**Kick-off: three-wheel omni robot chassis for teaching**

Schools and college labs want a small chassis on which students learn to program motion in any direction. They run it in class for years and pay for its repairs, so a broken piece should be cheap to replace with hand tools and no soldering. We plan 1,000 a year. Cost matters a good deal: this is a middle-priced kit.

What it must do:
- Carry 5 kg of student hardware, spread over its top, on level, hard, dry indoor floors.
- Reach 0.2 m/s in any direction with that load, and turn on the spot.
- Take student hardware on M3 screws in many positions, without drilling.
- Drive for one hour at full rated load, about 15 W, on the labs' 7.4 V, 2.6 Ah lithium pack. The pack is 68 x 37 x 19 mm, weighs 98 g and has an XT30 plug.
- Let a student change the pack without taking the body apart. Switching and charging happen from outside; the labs' chargers give 8.4 V, 2 A through a 5.5 x 2.1 plug with a 12 mm barrel.
- Report wheel travel to 1 mm.
- Survive a jammed wheel without lasting damage.

What it must fit:
- Storage boxes 270 mm square and 150 mm high inside.
- At most 2.2 kg with its pack, so that a child can carry it.
- At least 4 mm of air under the body, for tape and mat edges.
- The labs' ultrasonic rangers, looking in three directions: a 45 x 20 mm board with two 16 mm cans 23 mm apart. We supply one.
- The labs' gamepad receiver, 42 x 28 x 16 mm, and an Arduino Nano-size controller.

Hair and thread will collect in the wheels and must come out without dismantling the robot.

We have our own sheet-metal, machining, finishing and assembly shops. Regular suppliers do castings, mouldings, extrusions, plastics, springs, electronics and packaging.

# The design

**What each wheel has to do**

I allow 1.7 kg for the robot and 0.1 kg for its pack. With 5 kg on top that makes 6.8 kg, or 67 N, so each wheel carries about 22 N.

For drive I assume rolling resistance of 5 % of the weight, 3.3 N, and 0.5 m/s² of acceleration, 3.4 N. The worst heading is square to one axle, where that wheel supplies two thirds of the push: 4.5 N. At a 29 mm wheel radius this needs 0.13 N m. A bought 25 mm gearmotor with a 74.8:1 spur head gives 2.2 W at 90 rpm, which is 0.23 N m. The rim then runs at π x 58 mm x 1.5 turns/s = 0.27 m/s. That is also the top speed in the worst direction.

**Wheels inside the outline**

The storage box sets the layout. With 15 mm for fingers on each side, the robot has to stay within a 240 mm circle. A two-row wheel is 26 mm wide over its rollers. Hung outside the body, the wheels would leave it less than 190 mm across. I sink them into bays in the rim of a 230 mm drum instead, and keep the corners between them for walls and posts. The rollers' outermost points then sweep a 238 mm circle. The three motors point inward, and the pack lies flat between two of them.

A single row of five rollers covers only half the circumference; in between, the wheel would drop 0.8 mm onto its arms and scrub sideways. Two rows set 36 degrees apart hand over from roller to roller with a drop of under 0.01 mm. The price is that the contact jumps between 97 and 110 mm from the centre, so the turning rate on the spot ripples by about 6 % each way.

Each row is two glass-filled nylon stars, closed over five 2.5 mm steel dowels by five screws. At 6,000 of each star and 30,000 rollers a year, moulding is the clear process. The rollers are TPU barrels moulded over nylon cores. The two back stars stand back to back, each with a peg that enters the other's hole. Their flat-sided bores allow only two positions. In the wrong one the pegs meet, the rows stand 8 mm too far apart, and the hub screw ends 0.2 mm short of its thread.

**The overhung shaft**

An outboard bearing would relieve the motor shaft, but it would close the bay, and every wheel change would begin with removing it. I let the wheel overhang and keep the lever short. The bracket stands 2.5 mm from the inner rollers, and the coupling's collar sits inside the inner row. With 22 N on the outer row, the shaft's flat sees 22.2 x 21.5 = 477 N mm on about 5.1 mm³, or 94 MPa. The edge of the gearhead's bronze bush may see about 21 MPa at 0.02 m/s, an estimate that needs a life test. This drive is for level floors, not door sills.

The coupling is turned 6061 aluminium with two set screws and two milled flats. One M4 screw and a cap hold the wheel. The bracket is 3.04 mm steel, bent once. At its outer foot screws it sees 22.2 x 32 = 710 N mm on 37 mm³, or 19 MPa.

**Drum and walls**

The floor and lid are 1.9 mm aluminium, laser cut. The three walls are 1.9 mm steel, because their window plates screw straight into them: that thickness gives four turns of M2.5. A rolled wall would be smooth, but a flat 37 mm plate inside its 109.6 mm radius leaves a 1.6 mm gap. I bend each wall into five facets 20 degrees apart instead. The middle three have equal windows, and one blank plate size serves rangers, switch and spare ports. Clinch nuts in the wall tabs take the floor screws below and the post studs above.

**Decks in thirds**

A one-piece acrylic deck would be stiffer and need no joiners, but one cracked corner would scrap all of it. I make the deck from three equal 4 mm sectors, each held by six screws, with slots and holes for M3. The lid is also in thirds. A steel ring and three straps join the deck from below.

The joints have to carry bending. A spread load puts 16.7 N on each sector, about 31 mm inside the line through its two posts: 520 N mm. If the two straps alone resist that, each strap screw pulls about 41 N. Tightening to 0.1 N m, over the drag of the screw's nylon patch, gives roughly 0.1 / (0.2 x 0.003) = 167 N. A 5 kg lump at the very centre raises the pull to about 120 N. Acrylic creeps and sheds preload, so both cases need a long test; if too little is left, the strap screws must stand further from the seam.

Six brass posts, 60 mm long, carry the deck. They leave 30 mm between the terminal block and the deck, for leads and fingers. A second pair of post holes in each sector lets the deck go on turned by 60 degrees.

**Power and leads**

The pack is strapped to a flush floor hatch on two screws. Its plug goes to a small power board with a 5 A fuse. Three bridges limited to 1.6 A each, plus 0.1 A for the logic, draw 4.9 A at most. Each motor lead also has a resettable 0.75 A fuse against a jam. The rocker breaks the positive lead. The charging socket stands upright on the same board, so pushing in the plug presses the socket onto the board instead of prying at its joints.

The controller and driver boards are stacked on the lid, with the receiver taped beside them. Motor leads lie in a slack loop over each motor and rise through the lid's 22 mm centre hole. Two supply leads pass through a bushed 4 mm hole. Apart from the posts, only plugs and two terminal screws tie the lid to the drum, and no lead crosses a turning joint.

A single ranger socket would leave two of the three mounts blind, so the controller board has three. One lies at its edge. The other two stand upright on the 9 mm strip that the driver board leaves open: under that board, a plug 8 mm high would have only 3 mm left for its leads. The controller is an Arduino Nano Every with 22 usable pins. Six go to the encoders, six to the bridges and four to the receiver, which leaves six: a trigger and an echo for each ranger.

**Building and mending it**

Motors and brackets go on the floor first, then couplings with their set screws tightened, then wheels. Walls follow with their plates fitted, then the joined lid, posts, boards and deck. The pack goes in last, so the robot is dead until then.

A wheel comes off with one screw. After that, four screws from below free a motor and its bracket. They slide out through the bay, and the lead unplugs at the encoder. A roller costs five more small screws.

**Check against the brief**

- Payload, 5 kg spread: met for the bracket, with 19 MPa against a yield of at least 140 MPa. Not shown for the shaft: its 94 MPa reverses every turn, so I need the steel's fatigue strength from the supplier, less the notch at the flat. Creep at the deck joints, bush life over years in class, bending of the floor plate and a central load are to be tested. A bush that wears out calls for a gearhead with a ball bearing.
- Speed, 0.2 m/s: met, 0.27 m/s in the worst direction. It turns on the spot at about 2.6 rad/s.
- M3 mounting without drilling: met, with eleven slots and fourteen free holes a deck sector, plus the unused pair of post holes.
- One hour: met by calculation. 7.4 V x 2.6 Ah = 19.2 Wh, against 7.4 V x (3 x 0.65 + 0.1) A = 15.2 W, gives 1.3 h.
- Pack change, switching and charging from outside: met. The charger's barrel enters the socket by 9.7 mm.
- Travel to 1 mm: met in resolution. 13 x 74.8 = 972 pulses a turn, 0.19 mm each. The encoder sits on the motor and doesn't see the gearhead's backlash, so travel after a reversal is to be tested. Over 2 degrees of play would exceed 1 mm and need an encoder at the wheel.
- Jammed wheel: not shown. The current limit still allows about 0.56 N m at the gearhead's output; the gear teeth, and the winding's heat until the fuse trips, have to be worked out, then tested.
- Storage box: met, 238 mm across and 128.7 mm high over the screw heads.
- Mass, 2.2 kg: about 1.8 kg estimated; to be weighed.
- Air under the body, 4 mm: met, 5.2 mm under the strap and screw heads.
- Receiver and controller: met, for a controller that stands less than 11 mm high on its pins. One with a programming header on top may not fit under the driver board.
- Rangers in three directions: met, with a mount, a socket and two controller pins for each. That uses every pin, so a student's own sensor has to borrow a ranger's socket. An older Nano, with 18 usable pins beside its USB link, could run only one ranger.
- Cleaning: met at the rollers, since the bays are open outward and above the wheels. Thread wound round the shaft behind a wheel may need that wheel off, which is one screw. The labs have yet to say if that will do; otherwise the shaft needs a guard. The bays and four windows without plates let in dust and water, so the robot must stay dry.
- Repair with hand tools: met, except for the Nano. It is soldered to the controller board, so a broken one costs both; a socket would need longer spacers. Boards are swapped whole, and a worn tread is replaced with its core.
- Cost: not costed. Pieces and moulds must be priced at 1,000 a year before release.

design.py (build123d, millimetres) builds the pieces and their assembly, and ends with product, the parts list, where each made piece names the folder of its shop programs. Its other words: bodies: what moves as one, the first standing still; joins: how the copies of a body hold; joints: a tree, each at 0 in the pose drawn; holds_by: the pair that keeps a setting, or hand, or load; couples: gears, screws, belts and cables; rolls: how it runs on the floor; cables: drawn only; order: each copy with the way it comes from, and how far; show: about six seconds of the product at work; along: threaded on before the wire is fixed; carries: the load of its use; yearly: how many are made in a year; spec: the ratings, loads, sizes and flows of such a product; drives: what moves each axis; tools: tool points with their payload; unit: two parts of one bought reducer or screw. Part 1 of 2:

FILE: design.py
"""Three-wheel omni robot chassis: a faceted drum with three driven omni wheels, under a slotted payload deck."""

from math import cos, degrees, radians, sin, sqrt, tan

from build123d import *


# ---- Layout. Each bay, wall and sector is drawn along +X and turned to its angle.
AXLES = (300, 60, 180)
WALLS = (240, 0, 120)  # the first carries the switch and the ranger
BODY_R = 115
WHEEL_R = 29
AXLE_Z = WHEEL_R
GROUND_CLEARANCE = 6
PLATE_T = 1.9  # floor and lid
TAPPED_T = 3.04  # brackets and joiners, one diameter of M3 thread
WALL_H = 52.5
POST_L = 60
DECK_T = 4
FLOOR_TOP = GROUND_CLEARANCE + PLATE_T
LID_Z = FLOOR_TOP + WALL_H
LID_TOP = LID_Z + PLATE_T
DECK_Z = LID_TOP + POST_L
DECK_TOP = DECK_Z + DECK_T

# ---- Holes that deck, lid and floor share
M2_5, M3, M4 = 2.5, 3, 4
M2_5_CLEAR, M3_CLOSE, M3_CLEAR, M4_CLEAR = 2.9, 3.2, 3.4, 4.5
SECTOR_HALF_ANGLE = 60
SEAM_GAP = 0.3
CENTRE_HOLE_D = 22
CENTRE_SCREW_R = 16
CENTRE_SCREW_ANGLE = 30
POST_R = 104
POST_ANGLE = 24  # each side of an axle
TAB_ANGLE = SECTOR_HALF_ANGLE - POST_ANGLE  # the same posts, from a wall's middle
SLOT_L, SLOT_W = 24.5, 3.2
SLOT_OFFSET = 19.5
RIM_ROW_X, RIM_ROW_PITCH = 101.5, 14.4

# ---- Deck sector
DECK_FIELD_X = 59
DECK_SLOT_PITCH = 17
DECK_DIAMOND = 11
STRAP_SCREW = (89, 7.5)  # along the seam, off the seam
SEAM_HOLE = (102, 7.2)

# ---- Lid sector and floor
CROSS_X = 65.5
LID_HOLES = ((43.5, 21.8), (88.5, 21.8), (RIM_ROW_X, 21.8))
LID_SEAM_HOLES = ((46, 15.2), (69.5, 15.2))
MOUNT_X, MOUNT_Y = (59, 72), 8
MOUNT_HOLE_D = 4
NOTCH_R, TIP_R = 2, 3
LID_NOTCH_X, LID_NOTCH_W, FLOOR_NOTCH_W = 91, 53, 58
FLOOR_NOTCH_X = 87

# ---- Joiners under the seams
RING_OD, RING_ID = 42, 24
STRAP_L, STRAP_W = 26, 11
JOINER_ARM_W = 9

# ---- Wall
WALL_T, WALL_BEND_R = 1.9, 1.5
WALL_X = 111.5  # outer face of each facet
FACET_ANGLE = 20
FACET_HALF = WALL_X * tan(radians(FACET_ANGLE / 2))
WALL_END = 7.9  # past the middle of an end facet
WINDOW_W, WINDOW_H, WINDOW_Z = 23.5, 45.5, 35.3
INSERT_SCREW_PITCH = 30.6  # M2.5, tapped four turns deep in the wall itself
TAB_START, TAB_DEPTH, TAB_CORNER_R = -15, 13, 3
TAB_TAPER = 4.5  # clears the wheel
CLINCH_HOLE_D = 4.2  # for a self-clinching nut M3
RELIEF_W, RELIEF_DEPTH = 1.9, 4.4  # a notch beside each tab
WALL_INNER_X = WALL_X - WALL_T

# ---- Plates behind the windows
INSERT_W, INSERT_H, INSERT_T, INSERT_CORNER_R = 37, 49, 2, 2
PORT_PITCH, PORT_D = 23, 12
SWITCH_Y, SWITCH_CUT = 11.3, (8.6, 13.6)  # cut-out of a KCD11 rocker
KEYHOLE_Y, KEYHOLE_D, KEYHOLE_TAIL = -11.5, 6.2, (2.5, 5.8)
SENSOR_RING_D, SENSOR_RING_H, SENSOR_RING_EDGE = 22, 3.8, 1.2
SENSOR_MOUTH_D, SENSOR_LIP_Z = 15, 0.5
SENSOR_SEAT_D, SENSOR_SPIGOT_L, SENSOR_SQUEEZE = 19, 4, 0.3
SENSOR_BEAD_D, SENSOR_RIB = 20, 0.15
CAN_D, CAN_L = 16, 12
ROCKER_TILT = 12

# ---- Gearmotor, 25GA-370 face: boss 7, two M3 at 17, shaft 4 with a flat
# The wheel overhangs the gearhead's own bush, so the bracket stands as near to the rollers as it can: 2.5 clear.
# With 5 kg on the deck the bush's edge bears 11 and 21 MPa in turn at 0.02 m/s, and the shaft 94 MPa at its flat.
MOTOR_FACE_X = 85
GEARHEAD_D, GEARHEAD_L = 25, 23
MOTOR_D, MOTOR_L = 24.4, 31
BOSS_D, BOSS_L, BUSH_L = 7, 2.5, 6.5
FACE_SCREW_PITCH, FACE_THREAD_L = 17, 5
SHAFT_D, SHAFT_L, SHAFT_FLAT = 4, 12, 1.5
ROTOR_SHAFT_D = 2
ENCODER_Z = -GEARHEAD_L - MOTOR_L
ENCODER_SOCKET = (14, 7, 5)
GEAR_RATIO = 74.8

# ---- Motor bracket
BRACKET_W, BRACKET_FOOT_X, BRACKET_BEND_R, BRACKET_CORNER_R = 30, 60, 2.5, 3
FOOT_SCREW_X, FOOT_SCREW_Y = (66, 78), 8
BRACKET_BOSS_D = 7.3

# ---- Omni wheel
ROWS_X = (97, 110)
ROW_PITCH = ROWS_X[1] - ROWS_X[0]
WHEEL_TURN = (88, 100, 70)  # where each wheel's first outer roller stands
ROLLERS = 5
ROLLER_D, TREAD_L, TREAD_EDGE = 13, 18, 0.5
ROLLER_R = WHEEL_R - ROLLER_D / 2
CORE_D, CORE_L, CORE_END_D, CORE_BORE, BORE_DRAFT = 7, 18.5, 5.4, 2.7, 0.6
PIN_D, PIN_L = 2.5, 24
STAR_R, STAR_T, STAR_WALL, STAR_RIB, DRAFT = 28.2, 5.5, 2, 1.4, 1
POCKET_GAP, POCKET_CORNER_R, STAR_ROOT_R = 0.5, 0.8, 0.6
STAR_SCREW_R, STAR_HEAD_D, STAR_SEAT_Z = 23.4, 4.5, 2.2
STAR_SCREW_D, STAR_SCREW_L, STAR_CLEAR_D, STAR_PILOT_D = 2.2, 7, 2.4, 1.8
SCOOP_X, SCOOP_R, SCOOP_ANGLE = 23.3, 11, 25  # the crescent under each roller
FRONT_HUB_D, BACK_HUB_D, HUB_BORE_D, HUB_FLATS = 15.6, 14.4, 9, 7
HUB_BOSS_L = ROW_PITCH / 2 - STAR_T
PEG_R, PEG_D, PEG_L, PEG_HOLE_D = 11, 3, 5, 3.4
RECESS_D = 12.8  # takes the coupling's collar in the inner row, and the cap in the outer
CAP_D, CAP_T, CAP_SPIGOT_D, CAP_SPIGOT_L, CAP_SINK_D = 15, 1.2, 12.6, 2.1, 9
CAP_X = ROWS_X[1] + STAR_T

# ---- Coupling
COLLAR_D, COLLAR_L = 12.5, 7
SPIGOT_D, SPIGOT_FLATS, SPIGOT_L = 8.8, 6.8, 15.5
COUPLING_X = ROWS_X[0]  # its shoulder
COUPLING_BORE_L = MOTOR_FACE_X + SHAFT_L - COUPLING_X + COLLAR_L  # the shaft's end stops on its flat floor
COUPLING_THREAD_L, COUPLING_DRILL_L = 10, 12.5
SET_SCREW_Z, SET_SCREW_L = -COLLAR_L / 2, 4
M3_TAP_DRILL, M4_TAP_DRILL = 2.5, 3.3
EDGE, MOUTH = 0.4, 0.3  # lead-in chamfers on turned ends and in holes

# ---- Post
POST_AF, STUD_L = 5, 6
STUD_RELIEF_D, STUD_RELIEF_L = 2.3, 0.9
POST_THREAD_L, POST_DRILL_L = 6, 8

# ---- Battery, on a flush hatch in the floor behind the first wall
PACK_X = 58
PACK_L, PACK_W, PACK_H, PACK_END_R = 68, 37, 19, 2
BELT_W, BELT_T, BELT_SLOT = 20, 0.8, (2.5, 22)
BELT_SLOT_PITCH = PACK_W + BELT_T + 1
STOP_W, STOP_H, STOP_CORNER_R, STOP_BEND_R, STOP_PLAY = 40, 11, 3, 2, 0.5
STOP_Y = PACK_L / 2 + STOP_PLAY  # inner face
HATCH_NECK_Y, HATCH_EAR, HATCH_CORNER_R, HATCH_GAP = 28, (31, 10), 5, 0.5
HATCH_SCREW_X = 26
LUG_SCREW, LUG_R = (9.5, 8), 4.5  # from the hatch's screw

# ---- Power board, behind the switch insert, with its parts toward the hatch
POWER_X, POWER_Y = (-19, 19), (-19, 21)
POWER_WINDOW = (9, 12)  # for the rocker's leads
M2_5_CLOSE = 2.7
STANDOFF_L, STANDOFF_AF, STANDOFF_STUD_L, STANDOFF_THREAD_L = 14, 5, 4, 6
PACK_SOCKET_AT, SUPPLY_SOCKET_AT, FUSE_AT = (12, 13), (-12, 13), (0, -1)
XT30_W, XT30_T, XT30_SOCKET_L, XT30_GRIP_L, XT30_NOSE_L, XT30_SLEEVE_L, XT30_PITCH = 10.2, 5.2, 9.9, 4.5, 5.5, 7, 5
VH_W, VH_BODY_Y, VH_BASE_H, VH_PLUG_H, VH_POST, VH_POST_L, VH_PITCH = 7.9, (-4.8, 2), 3.2, 13.3, 1.14, 7.7, 3.96
FUSE_HOLDER_SIZE, FUSE_SIZE, FUSE_BLADE = (6.7, 16, 8), (3.8, 10.9, 8.8), (0.8, 2.8, 7.5)  # mini blade fuse, ISO 8820-3
CHARGE_SOCKET_SIZE, JACK_BORE_D, JACK_BORE_L = (10, 10, 13.7), 6.3, 10  # for a 5.5 x 2.1 plug; the charger's has the long barrel of 12
POWER_PIN_D, HOLDER_PINS, JACK_PIN_PITCH = 1.8, (9.92, 3.4), 4.2
SWITCH_DEPTH, SWITCH_TAG, SWITCH_TAG_PITCH, RECEPTACLE_SIZE = 10, (2.8, 0.5, 5), 5, (4.4, 3, 14)
LEAD_D, BUSH_BORE, BUSH_FLANGE = 1.6, 3.3, (6, 0.6)

# ---- Boards, in the frame of the first axle
BOARD_T, BOARD_CORNER_R = 1.6, 2
LOW_SPACER_L, HIGH_SPACER_L, SPACER_AF = 6, 11, 5.5
SPACER_THREAD_L = {LOW_SPACER_L: 5, HIGH_SPACER_L: 7}
CONTROLLER_X, CONTROLLER_Y = (9, 63), (-21, 46)
DRIVER_X, DRIVER_Y = (9, 63), (-12, 46)
CONTROLLER_Z = LID_TOP + LOW_SPACER_L
DRIVER_Z = CONTROLLER_Z + BOARD_T + HIGH_SPACER_L
SOCKET_PITCH, TERMINAL_PITCH = 2, 5  # JST PH sockets and screw terminals
TERMINAL_AT = (39, -7.4)  # pin 1 of each connector
MOTOR_SOCKETS_AT = ((14, 28), (56.5, 11), (14, 12))
SOCKET_T, SOCKET_L, SOCKET_MOUTH, PLUG_T, PLUG_L, PLUG_PROUD = 4.6, 6, 6.2, 3.4, 6.8, 2
TERMINAL_POLES, TERMINAL_W, TERMINAL_H, TERMINAL_ENTRY_Z = 5, 7.6, 10, 3.2
TERMINAL_SEAT_Z, TERMINAL_SCREW_L = 7, 2.8
RANGER_SOCKET_AT, RECEIVER_SOCKET_AT = (15.3, 22), (15.3, 40)
UPRIGHT_SOCKETS_AT = ((16, -17.5), (28, -17.5))  # middles of two more ranger sockets, clear of the driver board
STACK_HEADER_AT, STACK_ROWS, STACK_PITCH = (52, 39), 8, 2.54
STACK_SOCKET_H, STACK_PIN, STACK_PIN_L = 8.5, 0.64, 6
MODULE_AT, MODULE_SIZE, MODULE_PINS, MODULE_ROWS = (36.6, 21.8), (17.8, 43.2), 15, 15.24  # its middle; Arduino Nano outline
BENCH_SOCKET_AT, BENCH_SOCKET_H = (49.5, -23.5), 6.5  # its mouth, and its axis above the board
BENCH_PINS, BENCH_SIDE_PIN, BENCH_PIN_SLOT = (13.7, 7.7), (4.7, 10.7), (3, 1)  # from its mouth; DC-005 pattern
RECEIVER_AT, RECEIVER_SIZE = (-38, 44), (42, 28, 16)


def turned(point, angle):
    """A point of the plan, turned about the middle."""
    c, s = cos(radians(angle)), sin(radians(angle))
    return (point[0] * c - point[1] * s, point[0] * s + point[1] * c)


def both_sides(points):
    return [(x, side * y) for x, y in points for side in (1, -1)]


def by_seams(points):
    """Places given along and off a seam, at both seams of a sector."""
    return both_sides([turned((along, -off), SECTOR_HALF_ANGLE) for along, off in points])


CENTRE_SCREWS = both_sides([turned((CENTRE_SCREW_R, 0), CENTRE_SCREW_ANGLE)])
POST_HOLES = both_sides([turned((POST_R, 0), POST_ANGLE)])
TAB_HOLES = both_sides([turned((POST_R, 0), TAB_ANGLE)])
FOOT_HOLES = both_sides([(x, FOOT_SCREW_Y) for x in FOOT_SCREW_X])
RING_HOLES = [turned(p, a) for a in WALLS for p in CENTRE_SCREWS]
LUG_HOLES = [(0, 0), *both_sides([LUG_SCREW])]
POWER_HOLES = [(side * INSERT_SCREW_PITCH / 2, 0) for side in (1, -1)]

# The lower spacers pass a mounting hole, two slots and a centre hole of the lid, and screw into the joiner under it, which locates all four.
SLOT_SPACERS = [turned((CROSS_X, -SLOT_OFFSET - 10), SECTOR_HALF_ANGLE), turned((CROSS_X - SLOT_OFFSET - 4, 0), SECTOR_HALF_ANGLE)]
RING_SPACER = CENTRE_SCREWS[1]
FRONT_SPACER = (MOUNT_X[0], -MOUNT_Y)
STEP_SPACER = (57, 3)
LOW_SPACERS = [FRONT_SPACER, *SLOT_SPACERS, RING_SPACER]
HIGH_SPACERS = [STEP_SPACER, *SLOT_SPACERS, RING_SPACER]
JOINER_ARMS = [(RING_SPACER, FRONT_SPACER), ((0, CENTRE_SCREW_R), SLOT_SPACERS[1]), SLOT_SPACERS]
JOINER_HOLES = [*RING_HOLES, FRONT_SPACER, *SLOT_SPACERS]

HATCH_PLAN = Rot(0, 0, WALLS[0]) * Pos(PACK_X, 0)
LUG_PLANS = [HATCH_PLAN * Rot(0, 0, turn) * Pos(HATCH_SCREW_X, 0) for turn in (0, 180)]

UP = (Align.CENTER, Align.CENTER, Align.MIN)
DOWN = (Align.CENTER, Align.CENTER, Align.MAX)


# ================================================================ Plates

def sector_sketch():
    """A third of the round plate, with the seam gap and the centre hole."""
    apex = SEAM_GAP / 2 / sin(radians(SECTOR_HALF_ANGLE))
    x, y = turned((3 * BODY_R, 0), SECTOR_HALF_ANGLE)
    with BuildSketch(mode=Mode.PRIVATE) as sector:
        Circle(BODY_R)
        Polygon((apex, 0), (apex + x, -y), (apex + x, y), align=None, mode=Mode.INTERSECT)
        Circle(CENTRE_HOLE_D / 2, mode=Mode.SUBTRACT)
    return sector.sketch


def bay_sketch(depth_x, width):
    """The notch for one wheel."""
    with BuildSketch(mode=Mode.PRIVATE) as bay:
        with Locations((depth_x, 0)):
            RectangleRounded(BODY_R, width, NOTCH_R, align=(Align.MIN, Align.CENTER))
    return bay.sketch


def rim_corners(sketch, width):
    return [v for v in sketch.vertices() if any(abs(abs(turned((v.X, v.Y), -a)[1]) - width / 2) < 0.01 for a in AXLES) and Vector(v).length > BODY_R - 0.01]


def slot_cross_sketch():
    with BuildSketch(mode=Mode.PRIVATE) as cross:
        with Locations((CROSS_X, 0)):
            with PolarLocations(SLOT_OFFSET, 4):
                SlotOverall(SLOT_L, SLOT_W)
    return cross.sketch


def hatch_sketch(end_y):
    """The plan of the hatch as far as end_y: as wide as its stops at both ends, with an ear on each side."""
    side = [(STOP_W / 2, end_y), (STOP_W / 2, HATCH_NECK_Y), HATCH_EAR]
    side += [(x, -y) for x, y in side[::-1]]
    with BuildSketch(mode=Mode.PRIVATE) as plan:
        Polygon(*side[::-1], *[(-x, y) for x, y in side], align=None)
        fillet(plan.vertices().filter_by_position(Axis.Y, -HATCH_NECK_Y - 0.1, HATCH_NECK_Y + 0.1), HATCH_CORNER_R)
    return plan.sketch


def hatch_holes_sketch():
    """Two slots for the strap, and two screw holes."""
    with BuildSketch(mode=Mode.PRIVATE) as holes:
        with GridLocations(BELT_SLOT_PITCH, 0, 2, 1):
            RectangleRounded(*BELT_SLOT, 0.8)
        with GridLocations(2 * HATCH_SCREW_X, 0, 2, 1):
            Circle(M3_CLEAR / 2 + 0.1)
    return holes.sketch


def make_floor_plate():
    opening = offset(hatch_sketch(STOP_Y + PLATE_T), HATCH_GAP)
    with BuildPart() as floor:
        with BuildSketch() as plan:
            Circle(BODY_R)
            with PolarLocations(0, 3, AXLES[1]):
                add(bay_sketch(FLOOR_NOTCH_X, FLOOR_NOTCH_W), mode=Mode.SUBTRACT)
            fillet(rim_corners(plan, FLOOR_NOTCH_W), TIP_R)
            Circle(CENTRE_HOLE_D / 2, mode=Mode.SUBTRACT)
            # The hatch's opening, and screws for its lugs, the brackets and the walls
            with Locations(HATCH_PLAN):
                add(opening, mode=Mode.SUBTRACT)
            with Locations(LUG_PLANS):
                with Locations(LUG_HOLES[1:]):
                    Circle(M3_CLEAR / 2 + 0.1, mode=Mode.SUBTRACT)
            with Locations([turned(p, a) for a in AXLES for p in FOOT_HOLES + POST_HOLES]):
                Circle(M3_CLEAR / 2 + 0.1, mode=Mode.SUBTRACT)
        extrude(amount=PLATE_T)
    return floor.part


def make_battery_hatch():
    """Both ends are bent up, and stop the pack lengthwise."""
    bend_y, outer_y = STOP_Y - STOP_BEND_R, STOP_Y + PLATE_T
    with BuildPart() as hatch:
        with BuildSketch(Plane.YZ) as section:
            Polygon((0, 0), (outer_y, 0), (outer_y, STOP_H), (STOP_Y, STOP_H), (STOP_Y, PLATE_T), (0, PLATE_T), align=None)
            fillet(section.vertices().sort_by_distance((outer_y, 0))[0], STOP_BEND_R + PLATE_T)
            fillet(section.vertices().sort_by_distance((STOP_Y, PLATE_T))[0], STOP_BEND_R)
            mirror(about=Plane.YZ)
        extrude(amount=STOP_W / 2, both=True)
        fillet(hatch.edges().filter_by(Axis.Y).group_by(Axis.Z)[-1], STOP_CORNER_R)
        extrude(hatch_sketch(bend_y), PLATE_T)
        extrude(hatch_holes_sketch(), PLATE_T, mode=Mode.SUBTRACT)
    return hatch.part


def make_hatch_lug():
    with BuildPart() as lug:
        with BuildSketch():
            Polygon(*LUG_HOLES[::-1], align=None)
            offset(amount=LUG_R)
        extrude(amount=TAPPED_T)
        with Locations(LUG_HOLES):
            Hole(M3 / 2)
    return lug.part


def make_lid_sector():
    with BuildPart() as lid:
        with BuildSketch() as plan:
            add(sector_sketch())
            with Locations(Rot(0, 0, SECTOR_HALF_ANGLE), Rot(0, 0, -SECTOR_HALF_ANGLE)):
                add(bay_sketch(LID_NOTCH_X, LID_NOTCH_W), mode=Mode.SUBTRACT)
            fillet(rim_corners(plan, LID_NOTCH_W), TIP_R)
            add(slot_cross_sketch(), mode=Mode.SUBTRACT)
            with Locations(both_sides(LID_HOLES) + by_seams(LID_SEAM_HOLES) + POST_HOLES):
                Circle(M3_CLOSE / 2, mode=Mode.SUBTRACT)
            with Locations(CENTRE_SCREWS + TAB_HOLES):
                Circle(M3_CLEAR / 2 + 0.1, mode=Mode.SUBTRACT)
            with Locations(by_seams([(x, MOUNT_Y) for x in MOUNT_X])):
                Circle(MOUNT_HOLE_D / 2, mode=Mode.SUBTRACT)
        extrude(amount=PLATE_T)
    return lid.part


def make_deck_sector():
    with BuildPart() as deck:
        with BuildSketch():
            add(sector_sketch())
            with Locations((DECK_FIELD_X, 0)):
                SlotOverall(SLOT_L, SLOT_W, rotation=90, mode=Mode.SUBTRACT)
                with GridLocations(DECK_SLOT_PITCH, 4 * SLOT_OFFSET, 3, 2):
                    SlotOverall(SLOT_L, SLOT_W, rotation=90, mode=Mode.SUBTRACT)
                with GridLocations(2 * SLOT_OFFSET, 2 * SLOT_OFFSET, 2, 2):
                    SlotOverall(SLOT_L, SLOT_W, mode=Mode.SUBTRACT)
                with GridLocations(2 * SLOT_OFFSET, 0, 2, 1):
                    with PolarLocations(DECK_DIAMOND, 4):
                        Circle(M3_CLOSE / 2, mode=Mode.SUBTRACT)
            with Locations((RIM_ROW_X, 0)):
                with GridLocations(0, RIM_ROW_PITCH, 1, 4):
                    Circle(M3_CLOSE / 2, mode=Mode.SUBTRACT)
            with Locations(by_seams([SEAM_HOLE])):
                Circle(M3_CLOSE / 2, mode=Mode.SUBTRACT)
            # Two pairs of post holes: the deck goes on with its seams over the walls or over the wheels
            with Locations(CENTRE_SCREWS + POST_HOLES + TAB_HOLES + by_seams([STRAP_SCREW])):
                Circle(M3_CLEAR / 2 + 0.1, mode=Mode.SUBTRACT)
        extrude(amount=DECK_T)
    return deck.part


def make_joiner_ring():
    with BuildPart() as ring:
        with BuildSketch():
            Circle(RING_OD / 2)
            Circle(RING_ID / 2, mode=Mode.SUBTRACT)
        extrude(amount=TAPPED_T)
        with Locations(RING_HOLES):
            Hole(M3 / 2)
    return ring.part


def make_lid_joiner():
    """The lid's centre ring, with arms that take the studs of the board spacers."""
    with BuildPart() as joiner:
        with BuildSketch():
            Circle(RING_OD / 2)
            for start, end in JOINER_ARMS:
                SlotCenterPoint((Vector(start) + Vector(end)) / 2, end, JOINER_ARM_W)
            Circle(RING_ID / 2, mode=Mode.SUBTRACT)
        extrude(amount=TAPPED_T)
        with Locations(JOINER_HOLES):
            Hole(M3 / 2)
    return joiner.part


def make_seam_strap():
    with BuildPart() as strap:
        with BuildSketch():
            SlotOverall(STRAP_L, STRAP_W, rotation=90)
        extrude(amount=TAPPED_T)
        with GridLocations(0, 2 * STRAP_SCREW[1], 1, 2):
            Hole(M3 / 2)
    return strap.part


def drill_tip(diameter):
    """The length of a 118 degree drill's point."""
    return diameter / 2 / tan(radians(59))


def blind_hole(face, size, length, drill, drill_length):
    """A tapped hole under a plane: a chamfered mouth, the finished length, and the drilled end."""
    with BuildPart(mode=Mode.PRIVATE) as hole:
        with BuildSketch(Plane(face.origin, x_dir=face.x_dir, z_dir=-face.y_dir)):
            Polygon((0, 0), (0, -drill_length - drill_tip(drill)), (drill / 2, -drill_length), (drill / 2, -length), (size / 2, -length),
                    (size / 2, -MOUTH), (size / 2 + MOUTH, 0), align=None)
        revolve(axis=Axis(face.origin, face.z_dir))
    return hole.part


def make_post():
    with BuildPart() as post:
        with BuildSketch():
            RegularPolygon(POST_AF / 2, 6, major_radius=False)
        extrude(amount=POST_L)
        with BuildSketch(Plane.XZ):
            Polygon((0, 0), (0, -STUD_L), (M3 / 2 - EDGE, -STUD_L), (M3 / 2, EDGE - STUD_L), (M3 / 2, -STUD_RELIEF_L),
                    (STUD_RELIEF_D / 2, -STUD_RELIEF_L), (STUD_RELIEF_D / 2, 0), align=None)
        revolve(axis=Axis.Z)
        add(blind_hole(Plane.XY.offset(POST_L), M3, POST_THREAD_L, M3_TAP_DRILL, POST_DRILL_L), mode=Mode.SUBTRACT)
    return post.part


# ================================================================ Wall and what its windows carry

def facet(angle, x=WALL_X, z=0):
    """The plane of a facet as seen from outside: x to the right, y up, z outward."""
    return Plane((*turned((x, 0), angle), z), x_dir=(*turned((0, 1), angle), 0), z_dir=(*turned((1, 0), angle), 0))


def wall_line(x):
    """The plan of one face of the wall, x from the middle: an end, four corners, an end."""
    corner = (x, x * tan(radians(FACET_ANGLE / 2)))
    half = [turned(corner, 0), turned(corner, FACET_ANGLE), turned((x, WALL_END), 2 * FACET_ANGLE)]
    return [(px, -py) for px, py in half[::-1]] + half


def make_wall():
    outer_r = WALL_BEND_R + WALL_T
    end = facet(2 * FACET_ANGLE)
    tab_l = WALL_END - TAB_START
    with BuildPart() as wall:
        with BuildSketch():
            with BuildLine():
                outer, inner = wall_line(WALL_X), wall_line(WALL_INNER_X)
                FilletPolyline(outer, radius=outer_r)
                FilletPolyline(inner, radius=WALL_BEND_R)
                Line(outer[0], inner[0])
                Line(outer[-1], inner[-1])
            make_face()
        extrude(amount=WALL_H)

        # A tab at the top and the bottom of each end facet, with a relief beside it
        with BuildPart(mode=Mode.PRIVATE) as clearing:
            with BuildSketch(end):
                with Locations((TAB_START, 0), (TAB_START, WALL_H)):
                    Rectangle(tab_l + 1, 2 * outer_r, align=(Align.MIN, Align.CENTER))
                with Locations((TAB_START - RELIEF_W / 2, 0), (TAB_START - RELIEF_W / 2, WALL_H)):
                    SlotOverall(2 * RELIEF_DEPTH, RELIEF_W, rotation=90)
            extrude(amount=-WALL_T - 0.1)
        with BuildPart(mode=Mode.PRIVATE) as tab:
            with BuildSketch(Plane(end.origin + end.x_dir * TAB_START, x_dir=-end.z_dir, z_dir=end.x_dir)) as section:
                Polygon((0, 0), (TAB_DEPTH, 0), (TAB_DEPTH, WALL_T), (WALL_T, WALL_T), (WALL_T, outer_r + 1), (0, outer_r + 1), align=None)
                fillet(section.vertices().sort_by_distance((0, 0))[0], outer_r)
                fillet(section.vertices().sort_by_distance((WALL_T, WALL_T))[0], WALL_BEND_R)
            extrude(amount=tab_l)
            with BuildSketch(Rot(0, 0, 2 * FACET_ANGLE)):
                Polygon((WALL_X - outer_r, WALL_END), (WALL_X - TAB_DEPTH, WALL_END), (WALL_X - TAB_DEPTH, WALL_END - TAB_TAPER), align=None)
            extrude(amount=WALL_T, mode=Mode.SUBTRACT)
            fillet(tab.edges().filter_by(Axis.Z).group_by(Axis(end.origin, end.z_dir))[0], TAB_CORNER_R)
            mirror(about=Plane.XY.offset(WALL_H / 2))
        add([clearing.part, mirror(clearing.part, Plane.XZ, mode=Mode.PRIVATE)], mode=Mode.SUBTRACT)
        add([tab.part, mirror(tab.part, Plane.XZ, mode=Mode.PRIVATE)])
        with Locations(TAB_HOLES):
            Hole(CLINCH_HOLE_D / 2)

        # Three windows, each between two tapped holes
        for angle in (-FACET_ANGLE, 0, FACET_ANGLE):
            with BuildSketch(facet(angle, z=WINDOW_Z - FLOOR_TOP)):
                Rectangle(WINDOW_W, WINDOW_H)
                with GridLocations(INSERT_SCREW_PITCH, 0, 2, 1):
                    Circle(M2_5 / 2)
            extrude(amount=-WALL_T - 0.1, mode=Mode.SUBTRACT)
    return wall.part


def insert_sketch():
    """The blank of every plate that is screwed behind a window."""
    with BuildSketch(mode=Mode.PRIVATE) as blank:
        RectangleRounded(INSERT_W, INSERT_H, INSERT_CORNER_R)
        with GridLocations(INSERT_SCREW_PITCH, 0, 2, 1):
            Circle(M2_5_CLEAR / 2, mode=Mode.SUBTRACT)
    return blank.sketch


def make_sensor_carrier():
    with BuildPart() as carrier:
        with BuildSketch():
            add(insert_sketch())
            with GridLocations(0, PORT_PITCH, 1, 2):
                Circle(SENSOR_SEAT_D / 2, mode=Mode.SUBTRACT)
        extrude(amount=INSERT_T)
    return carrier.part


def make_port_insert():
    with BuildPart() as insert:
        with BuildSketch():
            add(insert_sketch())
            with GridLocations(0, PORT_PITCH, 1, 2):
                Circle(PORT_D / 2, mode=Mode.SUBTRACT)
        extrude(amount=INSERT_T)
    return insert.part


def make_switch_insert():
    with BuildPart() as insert:
        with BuildSketch():
            add(insert_sketch())
            with Locations((0, SWITCH_Y)):
                Rectangle(*SWITCH_CUT, mode=Mode.SUBTRACT)
            with Locations((0, KEYHOLE_Y)):
                Circle(KEYHOLE_D / 2, mode=Mode.SUBTRACT)
                RectangleRounded(*KEYHOLE_TAIL, 0.8, align=(Align.CENTER, Align.MAX), mode=Mode.SUBTRACT)
        extrude(amount=INSERT_T)
    return insert.part


def make_sensor_ring():
    """A soft bezel: its spigot is squeezed in the carrier with a bead behind it, and a rib in its bore grips a 16 mm ultrasonic can."""
    spigot, bore, mouth = (SENSOR_SEAT_D + SENSOR_SQUEEZE) / 2, (CAN_D - SENSOR_SQUEEZE) / 2, SENSOR_MOUTH_D / 2
    with BuildPart() as ring:
        with BuildSketch(Plane.XZ) as section:
            Polygon((bore + 0.3, -SENSOR_SPIGOT_L), (spigot - 0.5, -SENSOR_SPIGOT_L), (SENSOR_BEAD_D / 2, -INSERT_T - 0.6), (spigot, -INSERT_T), (spigot, 0),
                    (SENSOR_RING_D / 2, 0), (SENSOR_RING_D / 2 - 0.1, SENSOR_RING_H), (mouth + 0.2, SENSOR_RING_H), (mouth, SENSOR_LIP_Z),
                    (bore, SENSOR_LIP_Z), (bore, 0), (bore - SENSOR_RIB, -INSERT_T / 2), (bore, -INSERT_T), (bore, 0.6 - SENSOR_SPIGOT_L), align=None)
            inner, outer = section.vertices().group_by(Axis.Y)[-1].sort_by(Axis.X)
            fillet(outer, SENSOR_RING_EDGE)
            fillet(inner, SENSOR_RING_EDGE / 2)
        revolve(axis=Axis.Z)
    return ring.part


# ================================================================ Drive

def make_motor_bracket():
    """Its foot lies on z = 0, where it stands in a bay drawn along +X."""
    face, axle = MOTOR_FACE_X + TAPPED_T, AXLE_Z - FLOOR_TOP
    with BuildPart() as bracket:
        with BuildSketch(Plane.XZ) as section:
            Polygon((BRACKET_FOOT_X, 0), (face, 0), (face, axle), (MOTOR_FACE_X, axle), (MOTOR_FACE_X, TAPPED_T), (BRACKET_FOOT_X, TAPPED_T), align=None)
            fillet(section.vertices().sort_by_distance((face, 0))[0], BRACKET_BEND_R + TAPPED_T)
            fillet(section.vertices().sort_by_distance((MOTOR_FACE_X, TAPPED_T))[0], BRACKET_BEND_R)
        extrude(amount=BRACKET_W / 2, both=True)
        fillet(bracket.edges().filter_by(Axis.Z).group_by(Axis.X)[0], BRACKET_CORNER_R)
        with BuildSketch(facet(0, MOTOR_FACE_X, axle)):
            Circle(BRACKET_W / 2)
        extrude(amount=TAPPED_T)
        with BuildSketch(facet(0, MOTOR_FACE_X, axle)):
            Circle(BRACKET_BOSS_D / 2)
            with GridLocations(FACE_SCREW_PITCH, 0, 2, 1):
                Circle(M3_CLEAR / 2)
        extrude(amount=TAPPED_T, mode=Mode.SUBTRACT)
        with Locations(FOOT_HOLES):
            Hole(M3 / 2)
    return bracket.part


def double_d_sketch(diameter, flats):
    with BuildSketch(mode=Mode.PRIVATE) as section:
        Circle(diameter / 2)
        Rectangle(2 * diameter, flats, mode=Mode.INTERSECT)
    return section.sketch


def make_coupling():
    """Its shoulder lies on z = 0; the collar grips the motor's shaft inside the inner row, and the spigot's two flats drive both rows."""
    collar, spigot = COLLAR_D / 2, SPIGOT_D / 2
    with BuildPart() as coupling:
        with BuildSketch(Plane.XZ):
            Polygon((0, -COLLAR_L), (collar - EDGE, -COLLAR_L), (collar, EDGE - COLLAR_L), (collar, -EDGE), (collar - EDGE, 0),
                    (spigot, 0), (spigot, SPIGOT_L - EDGE), (spigot - EDGE, SPIGOT_L), (0, SPIGOT_L), align=None)
        revolve(axis=Axis.Z)
        with BuildSketch():
            Circle(collar)
            Rectangle(COLLAR_D, SPIGOT_FLATS, mode=Mode.SUBTRACT)
        extrude(amount=SPIGOT_L, mode=Mode.SUBTRACT)
        add(blind_hole(Plane.XY.offset(SPIGOT_L), M4, COUPLING_THREAD_L, M4_TAP_DRILL, COUPLING_DRILL_L), mode=Mode.SUBTRACT)
        with Locations(-Plane.XY.offset(-COLLAR_L)):
            CounterSinkHole(SHAFT_D / 2, SHAFT_D / 2 + MOUTH, COUPLING_BORE_L, 90)
        with Locations(facet(0, collar, SET_SCREW_Z), facet(90, collar, SET_SCREW_Z)):
            Hole(M3 / 2, collar)
    return coupling.part


def make_hub_cap():
    sink = (CAP_SINK_D - M4_CLEAR) / 2
    with BuildPart() as cap:
        with BuildSketch(Plane.XZ):
            Polygon((M4_CLEAR / 2, -CAP_SPIGOT_L), (CAP_SPIGOT_D / 2 - EDGE, -CAP_SPIGOT_L), (CAP_SPIGOT_D / 2, EDGE - CAP_SPIGOT_L), (CAP_SPIGOT_D / 2, 0),
                    (CAP_D / 2, 0), (CAP_D / 2, CAP_T - EDGE), (CAP_D / 2 - EDGE, CAP_T), (CAP_SINK_D / 2, CAP_T), (M4_CLEAR / 2, CAP_T - sink), align=None)
        revolve(axis=Axis.Z)
    return cap.part


def star_hollows(hub_d):
    """Five hollows between ribs, open to the parting face, that keep a star's wall even."""
    with BuildPart(mode=Mode.PRIVATE) as hollows:
        with BuildSketch():
            Circle(ROLLER_R - 2 * STAR_WALL)
            with PolarLocations(2 * ROLLER_R, ROLLERS):
                Circle(WHEEL_R + POCKET_GAP + STAR_WALL, mode=Mode.SUBTRACT)
            Circle(hub_d / 2, mode=Mode.SUBTRACT)
            with PolarLocations(ROLLER_R / 2, ROLLERS):
                Rectangle(ROLLER_R, STAR_RIB, mode=Mode.SUBTRACT)
        extrude(amount=STAR_T - STAR_WALL, taper=DRAFT)
        fillet(hollows.edges() - hollows.edges().group_by(Axis.Z)[0], STAR_ROOT_R)
    return hollows.part


def pin_seats():
    with BuildPart(mode=Mode.PRIVATE) as seats:
        with PolarLocations(ROLLER_R, ROLLERS):
            Cylinder(PIN_D / 2, PIN_L + 0.4, rotation=(90, 0, 0))
    return seats.part


def star_blank(hub_d):
    """Half a row of the wheel, from its parting face at z = 0: five arms with a round rim, between roller pockets."""
    with BuildPart(mode=Mode.PRIVATE) as star:
        with BuildSketch(Plane.XZ):
            with BuildLine():
                Polyline((STAR_R - STAR_T, STAR_T), (0, STAR_T), (0, 0), (STAR_R, 0))
                RadiusArc((STAR_R, 0), (STAR_R - STAR_T, STAR_T), -STAR_T)
            make_face()
        revolve(axis=Axis.Z)
        with BuildPart(mode=Mode.PRIVATE) as pocket:
            with BuildSketch() as plan:
                with Locations((2 * ROLLER_R, 0)):
                    Circle(WHEEL_R + POCKET_GAP)
                Rectangle(2 * WHEEL_R + 4, TREAD_L + 2 * POCKET_GAP, mode=Mode.INTERSECT)
                fillet(plan.vertices().group_by(Axis.X)[0 if len(plan.vertices()) == 4 else 1], POCKET_CORNER_R)
            extrude(amount=STAR_T + 1, taper=-DRAFT)
        with PolarLocations(0, ROLLERS):
            add(pocket.part, mode=Mode.SUBTRACT)
        add([star_hollows(hub_d), pin_seats()], mode=Mode.SUBTRACT)
    return star.part


def make_front_star():
    """Its bore is round, so it closes a row in any of its five positions."""
    with BuildPart() as star:
        add(star_blank(FRONT_HUB_D))
        with BuildSketch():
            Circle(RECESS_D / 2)
        extrude(amount=STAR_T, taper=-DRAFT, mode=Mode.SUBTRACT)
        with Locations((0, 0, STAR_T)):
            with PolarLocations(SCOOP_X, ROLLERS):
                Cone(0, SCOOP_R, SCOOP_R * tan(radians(SCOOP_ANGLE)), align=DOWN, mode=Mode.SUBTRACT)
        with BuildSketch(Plane.XY.offset(STAR_SEAT_Z)):
            with PolarLocations(STAR_SCREW_R, ROLLERS, 180):
                Circle(STAR_HEAD_D / 2)
        extrude(amount=STAR_T, taper=-DRAFT, mode=Mode.SUBTRACT)
        with PolarLocations(STAR_SCREW_R, ROLLERS, 180):
            Hole(STAR_CLEAR_D / 2)
    return star.part


def bore_mouth():
    """The lead-in of a back star's bore, at its parting face."""
    with BuildPart(mode=Mode.PRIVATE) as mouth:
        with BuildSketch():
            add(double_d_sketch(HUB_BORE_D + 2 * EDGE, HUB_FLATS + 2 * EDGE))
        extrude(amount=2 * EDGE, taper=45)
    return mouth.part


def star_boss(diameter, length, lead_in=0):
    """A drafted boss on a star's back, with a round root."""
    top = diameter / 2 - length * tan(radians(DRAFT))
    with BuildPart(mode=Mode.PRIVATE) as boss:
        with BuildSketch(Plane.XZ) as section:
            Polygon((0, STAR_T - 1), (diameter / 2 + 1, STAR_T - 1), (diameter / 2 + 1, STAR_T), (diameter / 2, STAR_T), (top, STAR_T + length), (0, STAR_T + length), align=None)
            fillet(section.vertices().sort_by_distance((diameter / 2, STAR_T))[0], STAR_ROOT_R)
            if lead_in:
                chamfer(section.vertices().sort_by_distance((top, STAR_T + length))[0], lead_in)
        revolve(axis=Axis.Z)
    return boss.part


def make_back_star():
    """Two stand back to back, each with its peg in the other's hole, which sets the rows half a pitch apart. Any other way the hub screw doesn't reach."""
    with BuildPart() as star:
        add(star_blank(BACK_HUB_D))
        add(star_boss(BACK_HUB_D, HUB_BOSS_L))
        with Locations((PEG_R, 0)):
            add(star_boss(PEG_D, PEG_L, EDGE))
        with Locations((-PEG_R, 0)):
            Hole(PEG_HOLE_D / 2)
        with BuildSketch():
            add(double_d_sketch(HUB_BORE_D, HUB_FLATS))
        extrude(amount=STAR_T + HUB_BOSS_L, taper=-DRAFT / 2, mode=Mode.SUBTRACT)
        add(bore_mouth(), mode=Mode.SUBTRACT)
        with PolarLocations(STAR_SCREW_R, ROLLERS, 180):
            Hole(STAR_PILOT_D / 2)
    return star.part


def core_line():
    """The core's skin under the tread: drafted from the middle to both ends, which keys the tread."""
    end = CORE_D / 2 - TREAD_L / 2 * tan(radians(DRAFT))
    return [(end, -TREAD_L / 2), (CORE_D / 2, 0), (end, TREAD_L / 2)]


def make_roller_core():
    half = [(CORE_END_D / 2, TREAD_L / 2), (CORE_END_D / 2, CORE_L / 2), (CORE_BORE / 2 + CORE_L / 2 * tan(radians(BORE_DRAFT)), CORE_L / 2)]
    with BuildPart() as core:
        with BuildSketch(Plane.XZ):
            Polygon(*core_line(), *half, (CORE_BORE / 2, 0), *[(r, -z) for r, z in half[::-1]], align=None)
        revolve(axis=Axis.Z)
    return core.part


def make_roller_tread():
    """A barrel whose outline is an arc of the wheel's circle."""
    end = sqrt(WHEEL_R**2 - (TREAD_L / 2) ** 2) - ROLLER_R
    with BuildPart() as tread:
        with BuildSketch(Plane.XZ) as section:
            with BuildLine():
                Polyline((end, -TREAD_L / 2), *core_line(), (end, TREAD_L / 2))
                ThreePointArc((end, TREAD_L / 2), (ROLLER_D / 2, 0), (end, -TREAD_L / 2))
            make_face()
            fillet(section.vertices().group_by(Axis.X)[-1], TREAD_EDGE)
        revolve(axis=Axis.Z)
    return tread.part


# ================================================================ Boards

def board_blank(xs, ys, holes, hole_d=M3_CLOSE):
    with BuildPart(mode=Mode.PRIVATE) as board:
        with BuildSketch():
            with Locations((xs[0], ys[0])):
                RectangleRounded(xs[1] - xs[0], ys[1] - ys[0], BOARD_CORNER_R, align=Align.MIN)
            with Locations(holes):
                Circle(hole_d / 2, mode=Mode.SUBTRACT)
        extrude(amount=BOARD_T)
    return board.part


def make_controller_board():
    with BuildPart() as board:
        add(board_blank(CONTROLLER_X, CONTROLLER_Y, LOW_SPACERS + [STEP_SPACER]))
        with BuildSketch():
            with Locations(BENCH_SOCKET_AT):
                with Locations([(0, y) for y in BENCH_PINS] + [Location(BENCH_SIDE_PIN, 90)]):
                    SlotOverall(*BENCH_PIN_SLOT)
        extrude(amount=BOARD_T, mode=Mode.SUBTRACT)
    return board.part


def make_driver_board():
    return board_blank(DRIVER_X, DRIVER_Y, HIGH_SPACERS)


def make_power_board():
    with BuildPart() as board:
        add(board_blank(POWER_X, POWER_Y, POWER_HOLES, M2_5_CLOSE))
        with BuildSketch():
            with Locations((0, SWITCH_Y)):
                RectangleRounded(*POWER_WINDOW, BOARD_CORNER_R)
            for middle, grid in ((PACK_SOCKET_AT, (0, XT30_PITCH, 1, 2)), (SUPPLY_SOCKET_AT, (0, VH_PITCH, 1, 2)), (FUSE_AT, (*HOLDER_PINS, 2, 2))):
                with Locations(middle):
                    with GridLocations(*grid):
                        Circle(POWER_PIN_D / 2)
            with Locations((0, KEYHOLE_Y), (JACK_PIN_PITCH, KEYHOLE_Y), (0, KEYHOLE_Y - JACK_PIN_PITCH)):
                Circle(POWER_PIN_D / 2)
        extrude(amount=BOARD_T, mode=Mode.SUBTRACT)
    return board.part


# ================================================================ Bought: gearmotor, from its face at z = 0

def make_gearhead():
    with BuildPart() as head:
        Cylinder(GEARHEAD_D / 2, GEARHEAD_L, align=DOWN)
        chamfer(head.edges().filter_by(GeomType.CIRCLE), 0.3)
        Hole(BOSS_D / 2, BUSH_L - BOSS_L)
        Hole(SHAFT_D / 2 + 0.05, GEARHEAD_L)
        with Locations((0, 0, BOSS_L - BUSH_L)):
            Hole(9, 2)  # room of the last gear
        with GridLocations(FACE_SCREW_PITCH, 0, 2, 1):
            Hole(M3 / 2, FACE_THREAD_L)
    return head.part


def make_output_bush():
    with BuildPart() as bush:
        with Locations((0, 0, BOSS_L)):
            Cylinder(BOSS_D / 2, BUSH_L, align=DOWN)
        Hole(SHAFT_D / 2 + 0.01)
    return bush.part


def make_output_shaft():
    with BuildPart() as shaft:
        with Locations((0, 0, SHAFT_L)):
            Cylinder(SHAFT_D / 2 - 0.015, SHAFT_L + GEARHEAD_L - 6, align=DOWN)
        chamfer(shaft.edges().sort_by(Axis.Z)[-1], 0.3)
        with Locations((0, 0, BOSS_L - BUSH_L - 0.1)):
            Cylinder(6.5, 1.8, align=DOWN)  # last gear
        with Locations((SHAFT_FLAT, 0, SHAFT_L)):
            Box(SHAFT_D, SHAFT_D, SHAFT_L - BOSS_L - 1, align=(Align.MIN, Align.CENTER, Align.MAX), mode=Mode.SUBTRACT)
    return shaft.part


def make_motor_can():
    with BuildPart() as can:
        with Locations((0, 0, -GEARHEAD_L)):
            Cylinder(MOTOR_D / 2, MOTOR_L, align=DOWN)
        fillet(can.edges().filter_by(GeomType.CIRCLE).sort_by(Axis.Z)[-1], 1)
        with Locations((0, 0, -GEARHEAD_L - 3)):
            Hole(8.3, MOTOR_L - 7)  # inside the magnets
        Hole(ROTOR_SHAFT_D / 2 + 0.02, -ENCODER_Z)
    return can.part


def make_motor_rotor():
    with BuildPart() as rotor:
        with Locations((0, 0, 5.5 - GEARHEAD_L)):
            Cylinder(ROTOR_SHAFT_D / 2, MOTOR_L + 12.5, align=DOWN)
        with Locations((0, 0, -GEARHEAD_L - 3.1)):
            Cylinder(2.5, MOTOR_L - 7.2, align=DOWN)  # commutator and thrust sleeve
        with BuildSketch(Plane.XY.offset(-GEARHEAD_L - 5)):
            Circle(8)
            with PolarLocations(7, 3):
                Rectangle(4, 1.6, mode=Mode.SUBTRACT)
        extrude(amount=-16)
    return rotor.part


def make_encoder_magnet():
    with BuildPart() as magnet:
        with Locations((0, 0, ENCODER_Z - BOARD_T - 2)):
            Cylinder(6, 3, align=DOWN)
            Hole(ROTOR_SHAFT_D / 2, 3)
    return magnet.part


def make_encoder_board():
    with BuildPart() as board:
        with BuildSketch(Plane.XY.offset(ENCODER_Z)):
            Circle(MOTOR_D / 2)
            Rectangle(ENCODER_SOCKET[0] + 2, 7 + ENCODER_SOCKET[1], align=(Align.CENTER, Align.MIN))
            Circle(3, mode=Mode.SUBTRACT)
        extrude(amount=-BOARD_T)
        with Locations((0, 0, ENCODER_Z - BOARD_T)):
            with PolarLocations(7.5, 2, 225, 180):
                Box(1.5, 4, 5, align=DOWN)  # Hall sensors
            with Locations((0, 7 + ENCODER_SOCKET[1] / 2)):
                Box(*ENCODER_SOCKET, align=DOWN)  # six-way socket with its plug
    return board.part


# ================================================================ Bought: ranger, switch, socket, receiver, battery

def make_ranger_can():
    """Its mouth lies on z = 0."""
    with BuildPart() as can:
        Cylinder(CAN_D / 2, CAN_L, align=DOWN)
        Hole(CAN_D / 2 - 1.2, 5)
    return can.part


def make_ranger_cone():
    with BuildPart() as cone:
        with BuildSketch(Plane.XZ):
            Polygon((0, -5), (3, -5), (4.4, -3), (4.2, -2.8), (1.2, -4.2), (0, -3.6), align=None)
        revolve(axis=Axis.Z)
    return cone.part


def make_ranger_board():
    with BuildPart() as board:
        with Locations((0, 0, -CAN_L)):
            Box(20, 45, BOARD_T, align=DOWN)
        with Locations((0, 0, -CAN_L - BOARD_T)):
            with Locations((-6, 0)):
                Box(4.5, 10, 6, align=DOWN)  # four-way socket with its plug
            with GridLocations(0, 24, 1, 2):
                Box(6, 9, 1.6, align=DOWN)
    return board.part


def make_switch_body():
    """A KCD11 rocker, 10 x 15, with the panel's face at z = 0."""
    w, h = SWITCH_CUT[0] - 0.2, SWITCH_CUT[1] - 0.2
    with BuildPart() as body:
        Box(10, 15, 1.5, align=UP)
        chamfer(body.edges().group_by(Axis.Z)[-1], 0.5)
        Box(w, h, SWITCH_DEPTH, align=DOWN)
        with BuildSketch(Plane.YZ):
            for side in (1, -1):
                Polygon(*[(side * h / 2, -INSERT_T), (side * (h / 2 + 0.5), -INSERT_T), (side * h / 2, -7)][::-side], align=None)
        extrude(amount=2, both=True)
        with Locations((0, 0, 1.5)):
            Box(6.6, 11, 6, align=DOWN, mode=Mode.SUBTRACT)
        with Locations((0, 0, -SWITCH_DEPTH)):
            with GridLocations(0, SWITCH_TAG_PITCH, 1, 2):
                Box(*SWITCH_TAG, align=DOWN)
        Cylinder(0.8, 7.8, rotation=(0, 90, 0), mode=Mode.SUBTRACT)
    return body.part


def make_switch_rocker():
    with BuildPart() as rocker:
        with BuildSketch(Plane.YZ):
            Circle(5.2)
            Polygon((-6, -1.5), (6, -1.5), (6, 3.1), (0, 2.1), (-6, 3.1), align=None, mode=Mode.INTERSECT)
        extrude(amount=3.2, both=True)
        Cylinder(0.75, 7.6, rotation=(0, 90, 0))
    return rocker.part


def jack_bore():
    """The room for a 5.5 x 2.1 plug, round its pin, under z = 0."""
    with BuildPart(mode=Mode.PRIVATE) as bore:
        Cylinder(JACK_BORE_D / 2, JACK_BORE_L, align=DOWN)
        with Locations((0, 0, -1.5)):
            Cylinder(1, JACK_BORE_L, align=DOWN, mode=Mode.SUBTRACT)
    return bore.part


def make_charge_socket():
    """It stands upright on its board, so that the plug presses it down on it. Its mouth lies on z = 0."""
    with BuildPart() as socket:
        Box(*CHARGE_SOCKET_SIZE, align=DOWN)
        add(jack_bore(), mode=Mode.SUBTRACT)
    return socket.part


def make_bench_socket():
    """A DC-005 socket, 9 x 11 x 14.2, with its mouth on z = 0 and its base toward -Y."""
    base = (Align.CENTER, Align.MIN, Align.MAX)
    with BuildPart() as socket:
        with Locations((0, -BENCH_SOCKET_H)):
            Box(9, 11, 3.5, align=base)
            Box(8, BENCH_SOCKET_H, 14.2, align=base)
        Cylinder(4, 14.2, align=DOWN)
        add(jack_bore(), mode=Mode.SUBTRACT)
    return socket.part


def make_controller_module():
    """An Arduino Nano Every on its pin strips: 6.7 high, with no programming header on top."""
    with BuildPart() as module:
        with GridLocations(MODULE_ROWS, 0, 2, 1):
            Box(STACK_PITCH, MODULE_PINS * STACK_PITCH, 2.5, align=UP)
        with Locations((0, 0, 2.5)):
            Box(*MODULE_SIZE, BOARD_T, align=UP)
        with Locations((0, 0, 2.5 + BOARD_T)):
            with Locations((0, MODULE_SIZE[1] / 2 - 1)):
                Box(7.5, 5.5, 2.6, align=UP)  # micro USB socket
            with Locations((0, -8)):
                Box(7, 7, 1, align=UP)
    return module.part


def make_receiver():
    length, width, height = RECEIVER_SIZE
    with BuildPart() as receiver:
        with BuildSketch(Plane.YZ):
            RectangleRounded(width, height, 4, align=(Align.CENTER, Align.MIN))
        extrude(amount=length / 2, both=True)
        fillet(receiver.faces().sort_by(Axis.X)[-1].edges(), 2)
        with Locations(facet(0, length / 2, height * 0.6)):
            with GridLocations(12, 0, 2, 1):
                Hole(1.3, 0.6)  # lamps
        with Locations(facet(180, length / 2, height / 2)):
            Box(14, SOCKET_T, PLUG_PROUD, align=UP)  # its plug
    return receiver.part


def make_battery_pack():
    with BuildPart() as pack:
        with BuildSketch(Plane.XZ):
            SlotOverall(PACK_W, PACK_H, align=(Align.CENTER, Align.MIN))
        extrude(amount=PACK_L / 2, both=True)
        fillet(pack.edges().group_by(Axis.Y)[0] + pack.edges().group_by(Axis.Y)[-1], PACK_END_R)
    return pack.part

def make_battery_strap():
    """A loop over the pack and under the hatch."""
    # Its ends overlap by 40 on top of the pack
    with BuildPart() as strap:
        with BuildSketch(Plane.XZ):
            with BuildSketch(mode=Mode.PRIVATE) as inside:
                with Locations((0, -PLATE_T)):
                    Rectangle(PACK_W, PACK_H + PLATE_T, align=(Align.CENTER, Align.MIN))
                fillet(inside.vertices().group_by(Axis.Y)[-1], PACK_H / 2)
            add(offset(inside.sketch, BELT_T, mode=Mode.PRIVATE))
            add(inside.sketch, mode=Mode.SUBTRACT)
        extrude(amount=BELT_W / 2, both=True)
    return strap.part


# ================================================================ Bought: connectors
# Contacts, and the tails that are soldered through the boards, are left out

def make_terminal_block():
    """KF301 screw terminals, 5 mm pitch, from pin 1 along +X; the wires enter from -Y."""
    half = TERMINAL_W / 2
    with BuildPart() as block:
        with BuildSketch(Plane.YZ.offset(-TERMINAL_PITCH / 2)):
            Polygon((-half, 0), (half, 0), (half, 7), (half - 1.4, TERMINAL_H), (1 - half, TERMINAL_H), (-half, 6), align=None)
        extrude(amount=TERMINAL_POLES * TERMINAL_PITCH)
        with Locations([(k * TERMINAL_PITCH, 0) for k in range(TERMINAL_POLES)]):
            with Locations((0, 0, TERMINAL_H)):
                CounterBoreHole(M2_5 / 2, 1.9, TERMINAL_H - TERMINAL_SEAT_Z, TERMINAL_H - TERMINAL_ENTRY_Z)
            with Locations((0, -half, TERMINAL_ENTRY_Z)):
                Box(3, 8, 3, mode=Mode.SUBTRACT)
    return block.part


def make_terminal_screw():
    with BuildPart() as screw:
        Cylinder(1.8, 2.4, align=UP)
        Cylinder(M2_5 / 2, TERMINAL_SCREW_L, align=DOWN)
        with Locations((0, 0, 2.4)):
            Box(4, 0.6, 0.8, align=DOWN, mode=Mode.SUBTRACT)
    return screw.part


def plug_sketch(ways, play=0.0):
    """The section of a JST PH plug, with its key."""
    with BuildSketch(mode=Mode.PRIVATE) as section:
        Rectangle(ways * SOCKET_PITCH + 0.6 - play, PLUG_T - play)
        with Locations((0, PLUG_T / 2)):
            Rectangle(2 - play, 0.6 - play)
    return section.sketch


def make_socket(ways):
    """Its mouth lies on z = 0."""
    with BuildPart() as socket:
        Box(ways * SOCKET_PITCH + 1.9, SOCKET_T, SOCKET_L, align=DOWN)
        with BuildSketch():
            add(plug_sketch(ways, 0.02))
        extrude(amount=PLUG_PROUD - PLUG_L, mode=Mode.SUBTRACT)
    return socket.part


def make_plug(ways):
    with BuildPart() as plug:
        with BuildSketch():
            add(plug_sketch(ways))
        extrude(amount=PLUG_PROUD - PLUG_L)
        Box(ways * SOCKET_PITCH + 1.8, SOCKET_T - 0.4, PLUG_PROUD, align=UP)
    return plug.part


def xt30_nose_sketch(play=0.0):
    """The section that goes into an XT30 socket; two cut corners key it."""
    with BuildSketch(mode=Mode.PRIVATE) as nose:
        Rectangle(XT30_W - 1.6 - play, XT30_T - 1.4 - play)
        chamfer(nose.vertices().group_by(Axis.X)[0], 1)
    return nose.sketch


def make_pack_socket():
    """Its mouth lies on z = 0."""
    with BuildPart() as socket:
        Box(XT30_W, XT30_T, XT30_SOCKET_L, align=DOWN)
        with BuildSketch():
            add(xt30_nose_sketch(0.02))
        extrude(amount=-XT30_NOSE_L, mode=Mode.SUBTRACT)
    return socket.part


def make_pack_plug():
    with BuildPart() as plug:
        Box(XT30_W, XT30_T, XT30_GRIP_L, align=UP)
        with BuildSketch():
            add(xt30_nose_sketch())
        extrude(amount=-XT30_NOSE_L)
        with Locations((0, 0, XT30_GRIP_L)):
            with GridLocations(XT30_PITCH, 0, 2, 1):
                Cylinder(1.7, XT30_SLEEVE_L, align=UP)  # heat-shrink over the solder cups
    return plug.part


def make_supply_socket():
    """A JST VH header: two posts and a latch wall on a base, whose top lies on z = 0."""
    with BuildPart() as socket:
        with Locations((0, VH_BODY_Y[1], -VH_BASE_H)):
            Box(VH_W, VH_BODY_Y[1] - VH_BODY_Y[0], VH_BASE_H, align=(Align.CENTER, Align.MAX, Align.MIN))
            Box(5.5, 1.7, 9.4, align=(Align.CENTER, Align.MIN, Align.MIN))
        with GridLocations(VH_PITCH, 0, 2, 1):
            Box(VH_POST, VH_POST, VH_POST_L, align=UP)
    return socket.part


def make_supply_plug():
    with BuildPart() as plug:
        with Locations((0, VH_BODY_Y[0])):
            Box(VH_W, VH_BODY_Y[1] - VH_BODY_Y[0] - 0.1, VH_PLUG_H, align=(Align.CENTER, Align.MIN, Align.MIN))
        with GridLocations(VH_PITCH, 0, 2, 1):
            Box(VH_POST - 0.02, VH_POST - 0.02, VH_POST_L + 0.5, align=UP, mode=Mode.SUBTRACT)
    return plug.part


def make_switch_receptacle():
    """Its mouth lies on z = 0."""
    with BuildPart() as receptacle:
        Box(*RECEPTACLE_SIZE, align=DOWN)
        fillet(receptacle.edges().filter_by(Axis.Z), 1)
        Box(SWITCH_TAG[0] - 0.02, SWITCH_TAG[1] - 0.02, SWITCH_TAG[2] + 1, align=DOWN, mode=Mode.SUBTRACT)
    return receptacle.part


def make_fuse():
    """Its blades hang from z = 0."""
    with BuildPart() as fuse:
        Box(*FUSE_SIZE, align=UP)
        with GridLocations(0, FUSE_SIZE[1] - FUSE_BLADE[1], 1, 2):
            Box(*FUSE_BLADE, align=DOWN)
    return fuse.part


def make_fuse_holder():
    """The fuse seats on z = 0."""
    with BuildPart() as holder:
        Box(*FUSE_HOLDER_SIZE, align=DOWN)
        with GridLocations(0, FUSE_SIZE[1] - FUSE_BLADE[1], 1, 2):
            Box(FUSE_BLADE[0] - 0.02, FUSE_BLADE[1] - 0.02, FUSE_HOLDER_SIZE[2], align=DOWN, mode=Mode.SUBTRACT)
    return holder.part


def make_lead_bush():
    """Its flange lies under the lid, at z = 0."""
    with BuildPart() as bush:
        Cylinder(MOUNT_HOLE_D / 2 - 0.05, PLATE_T + 0.1, align=UP)
        Cylinder(BUSH_FLANGE[0] / 2, BUSH_FLANGE[1], align=DOWN)
        Hole(BUSH_BORE / 2)
    return bush.part


def make_stack_socket():
    """Two rows on the 2.54 grid, standing on z = 0."""
    with BuildPart() as socket:
        Box(2 * STACK_PITCH, STACK_ROWS * STACK_PITCH, STACK_SOCKET_H, align=UP)
        with BuildSketch(Plane.XY.offset(STACK_SOCKET_H)):
            with GridLocations(STACK_PITCH, STACK_PITCH, 2, STACK_ROWS):
                Rectangle(1, 1)
        extrude(amount=-STACK_PIN_L - 0.5, mode=Mode.SUBTRACT)
    return socket.part
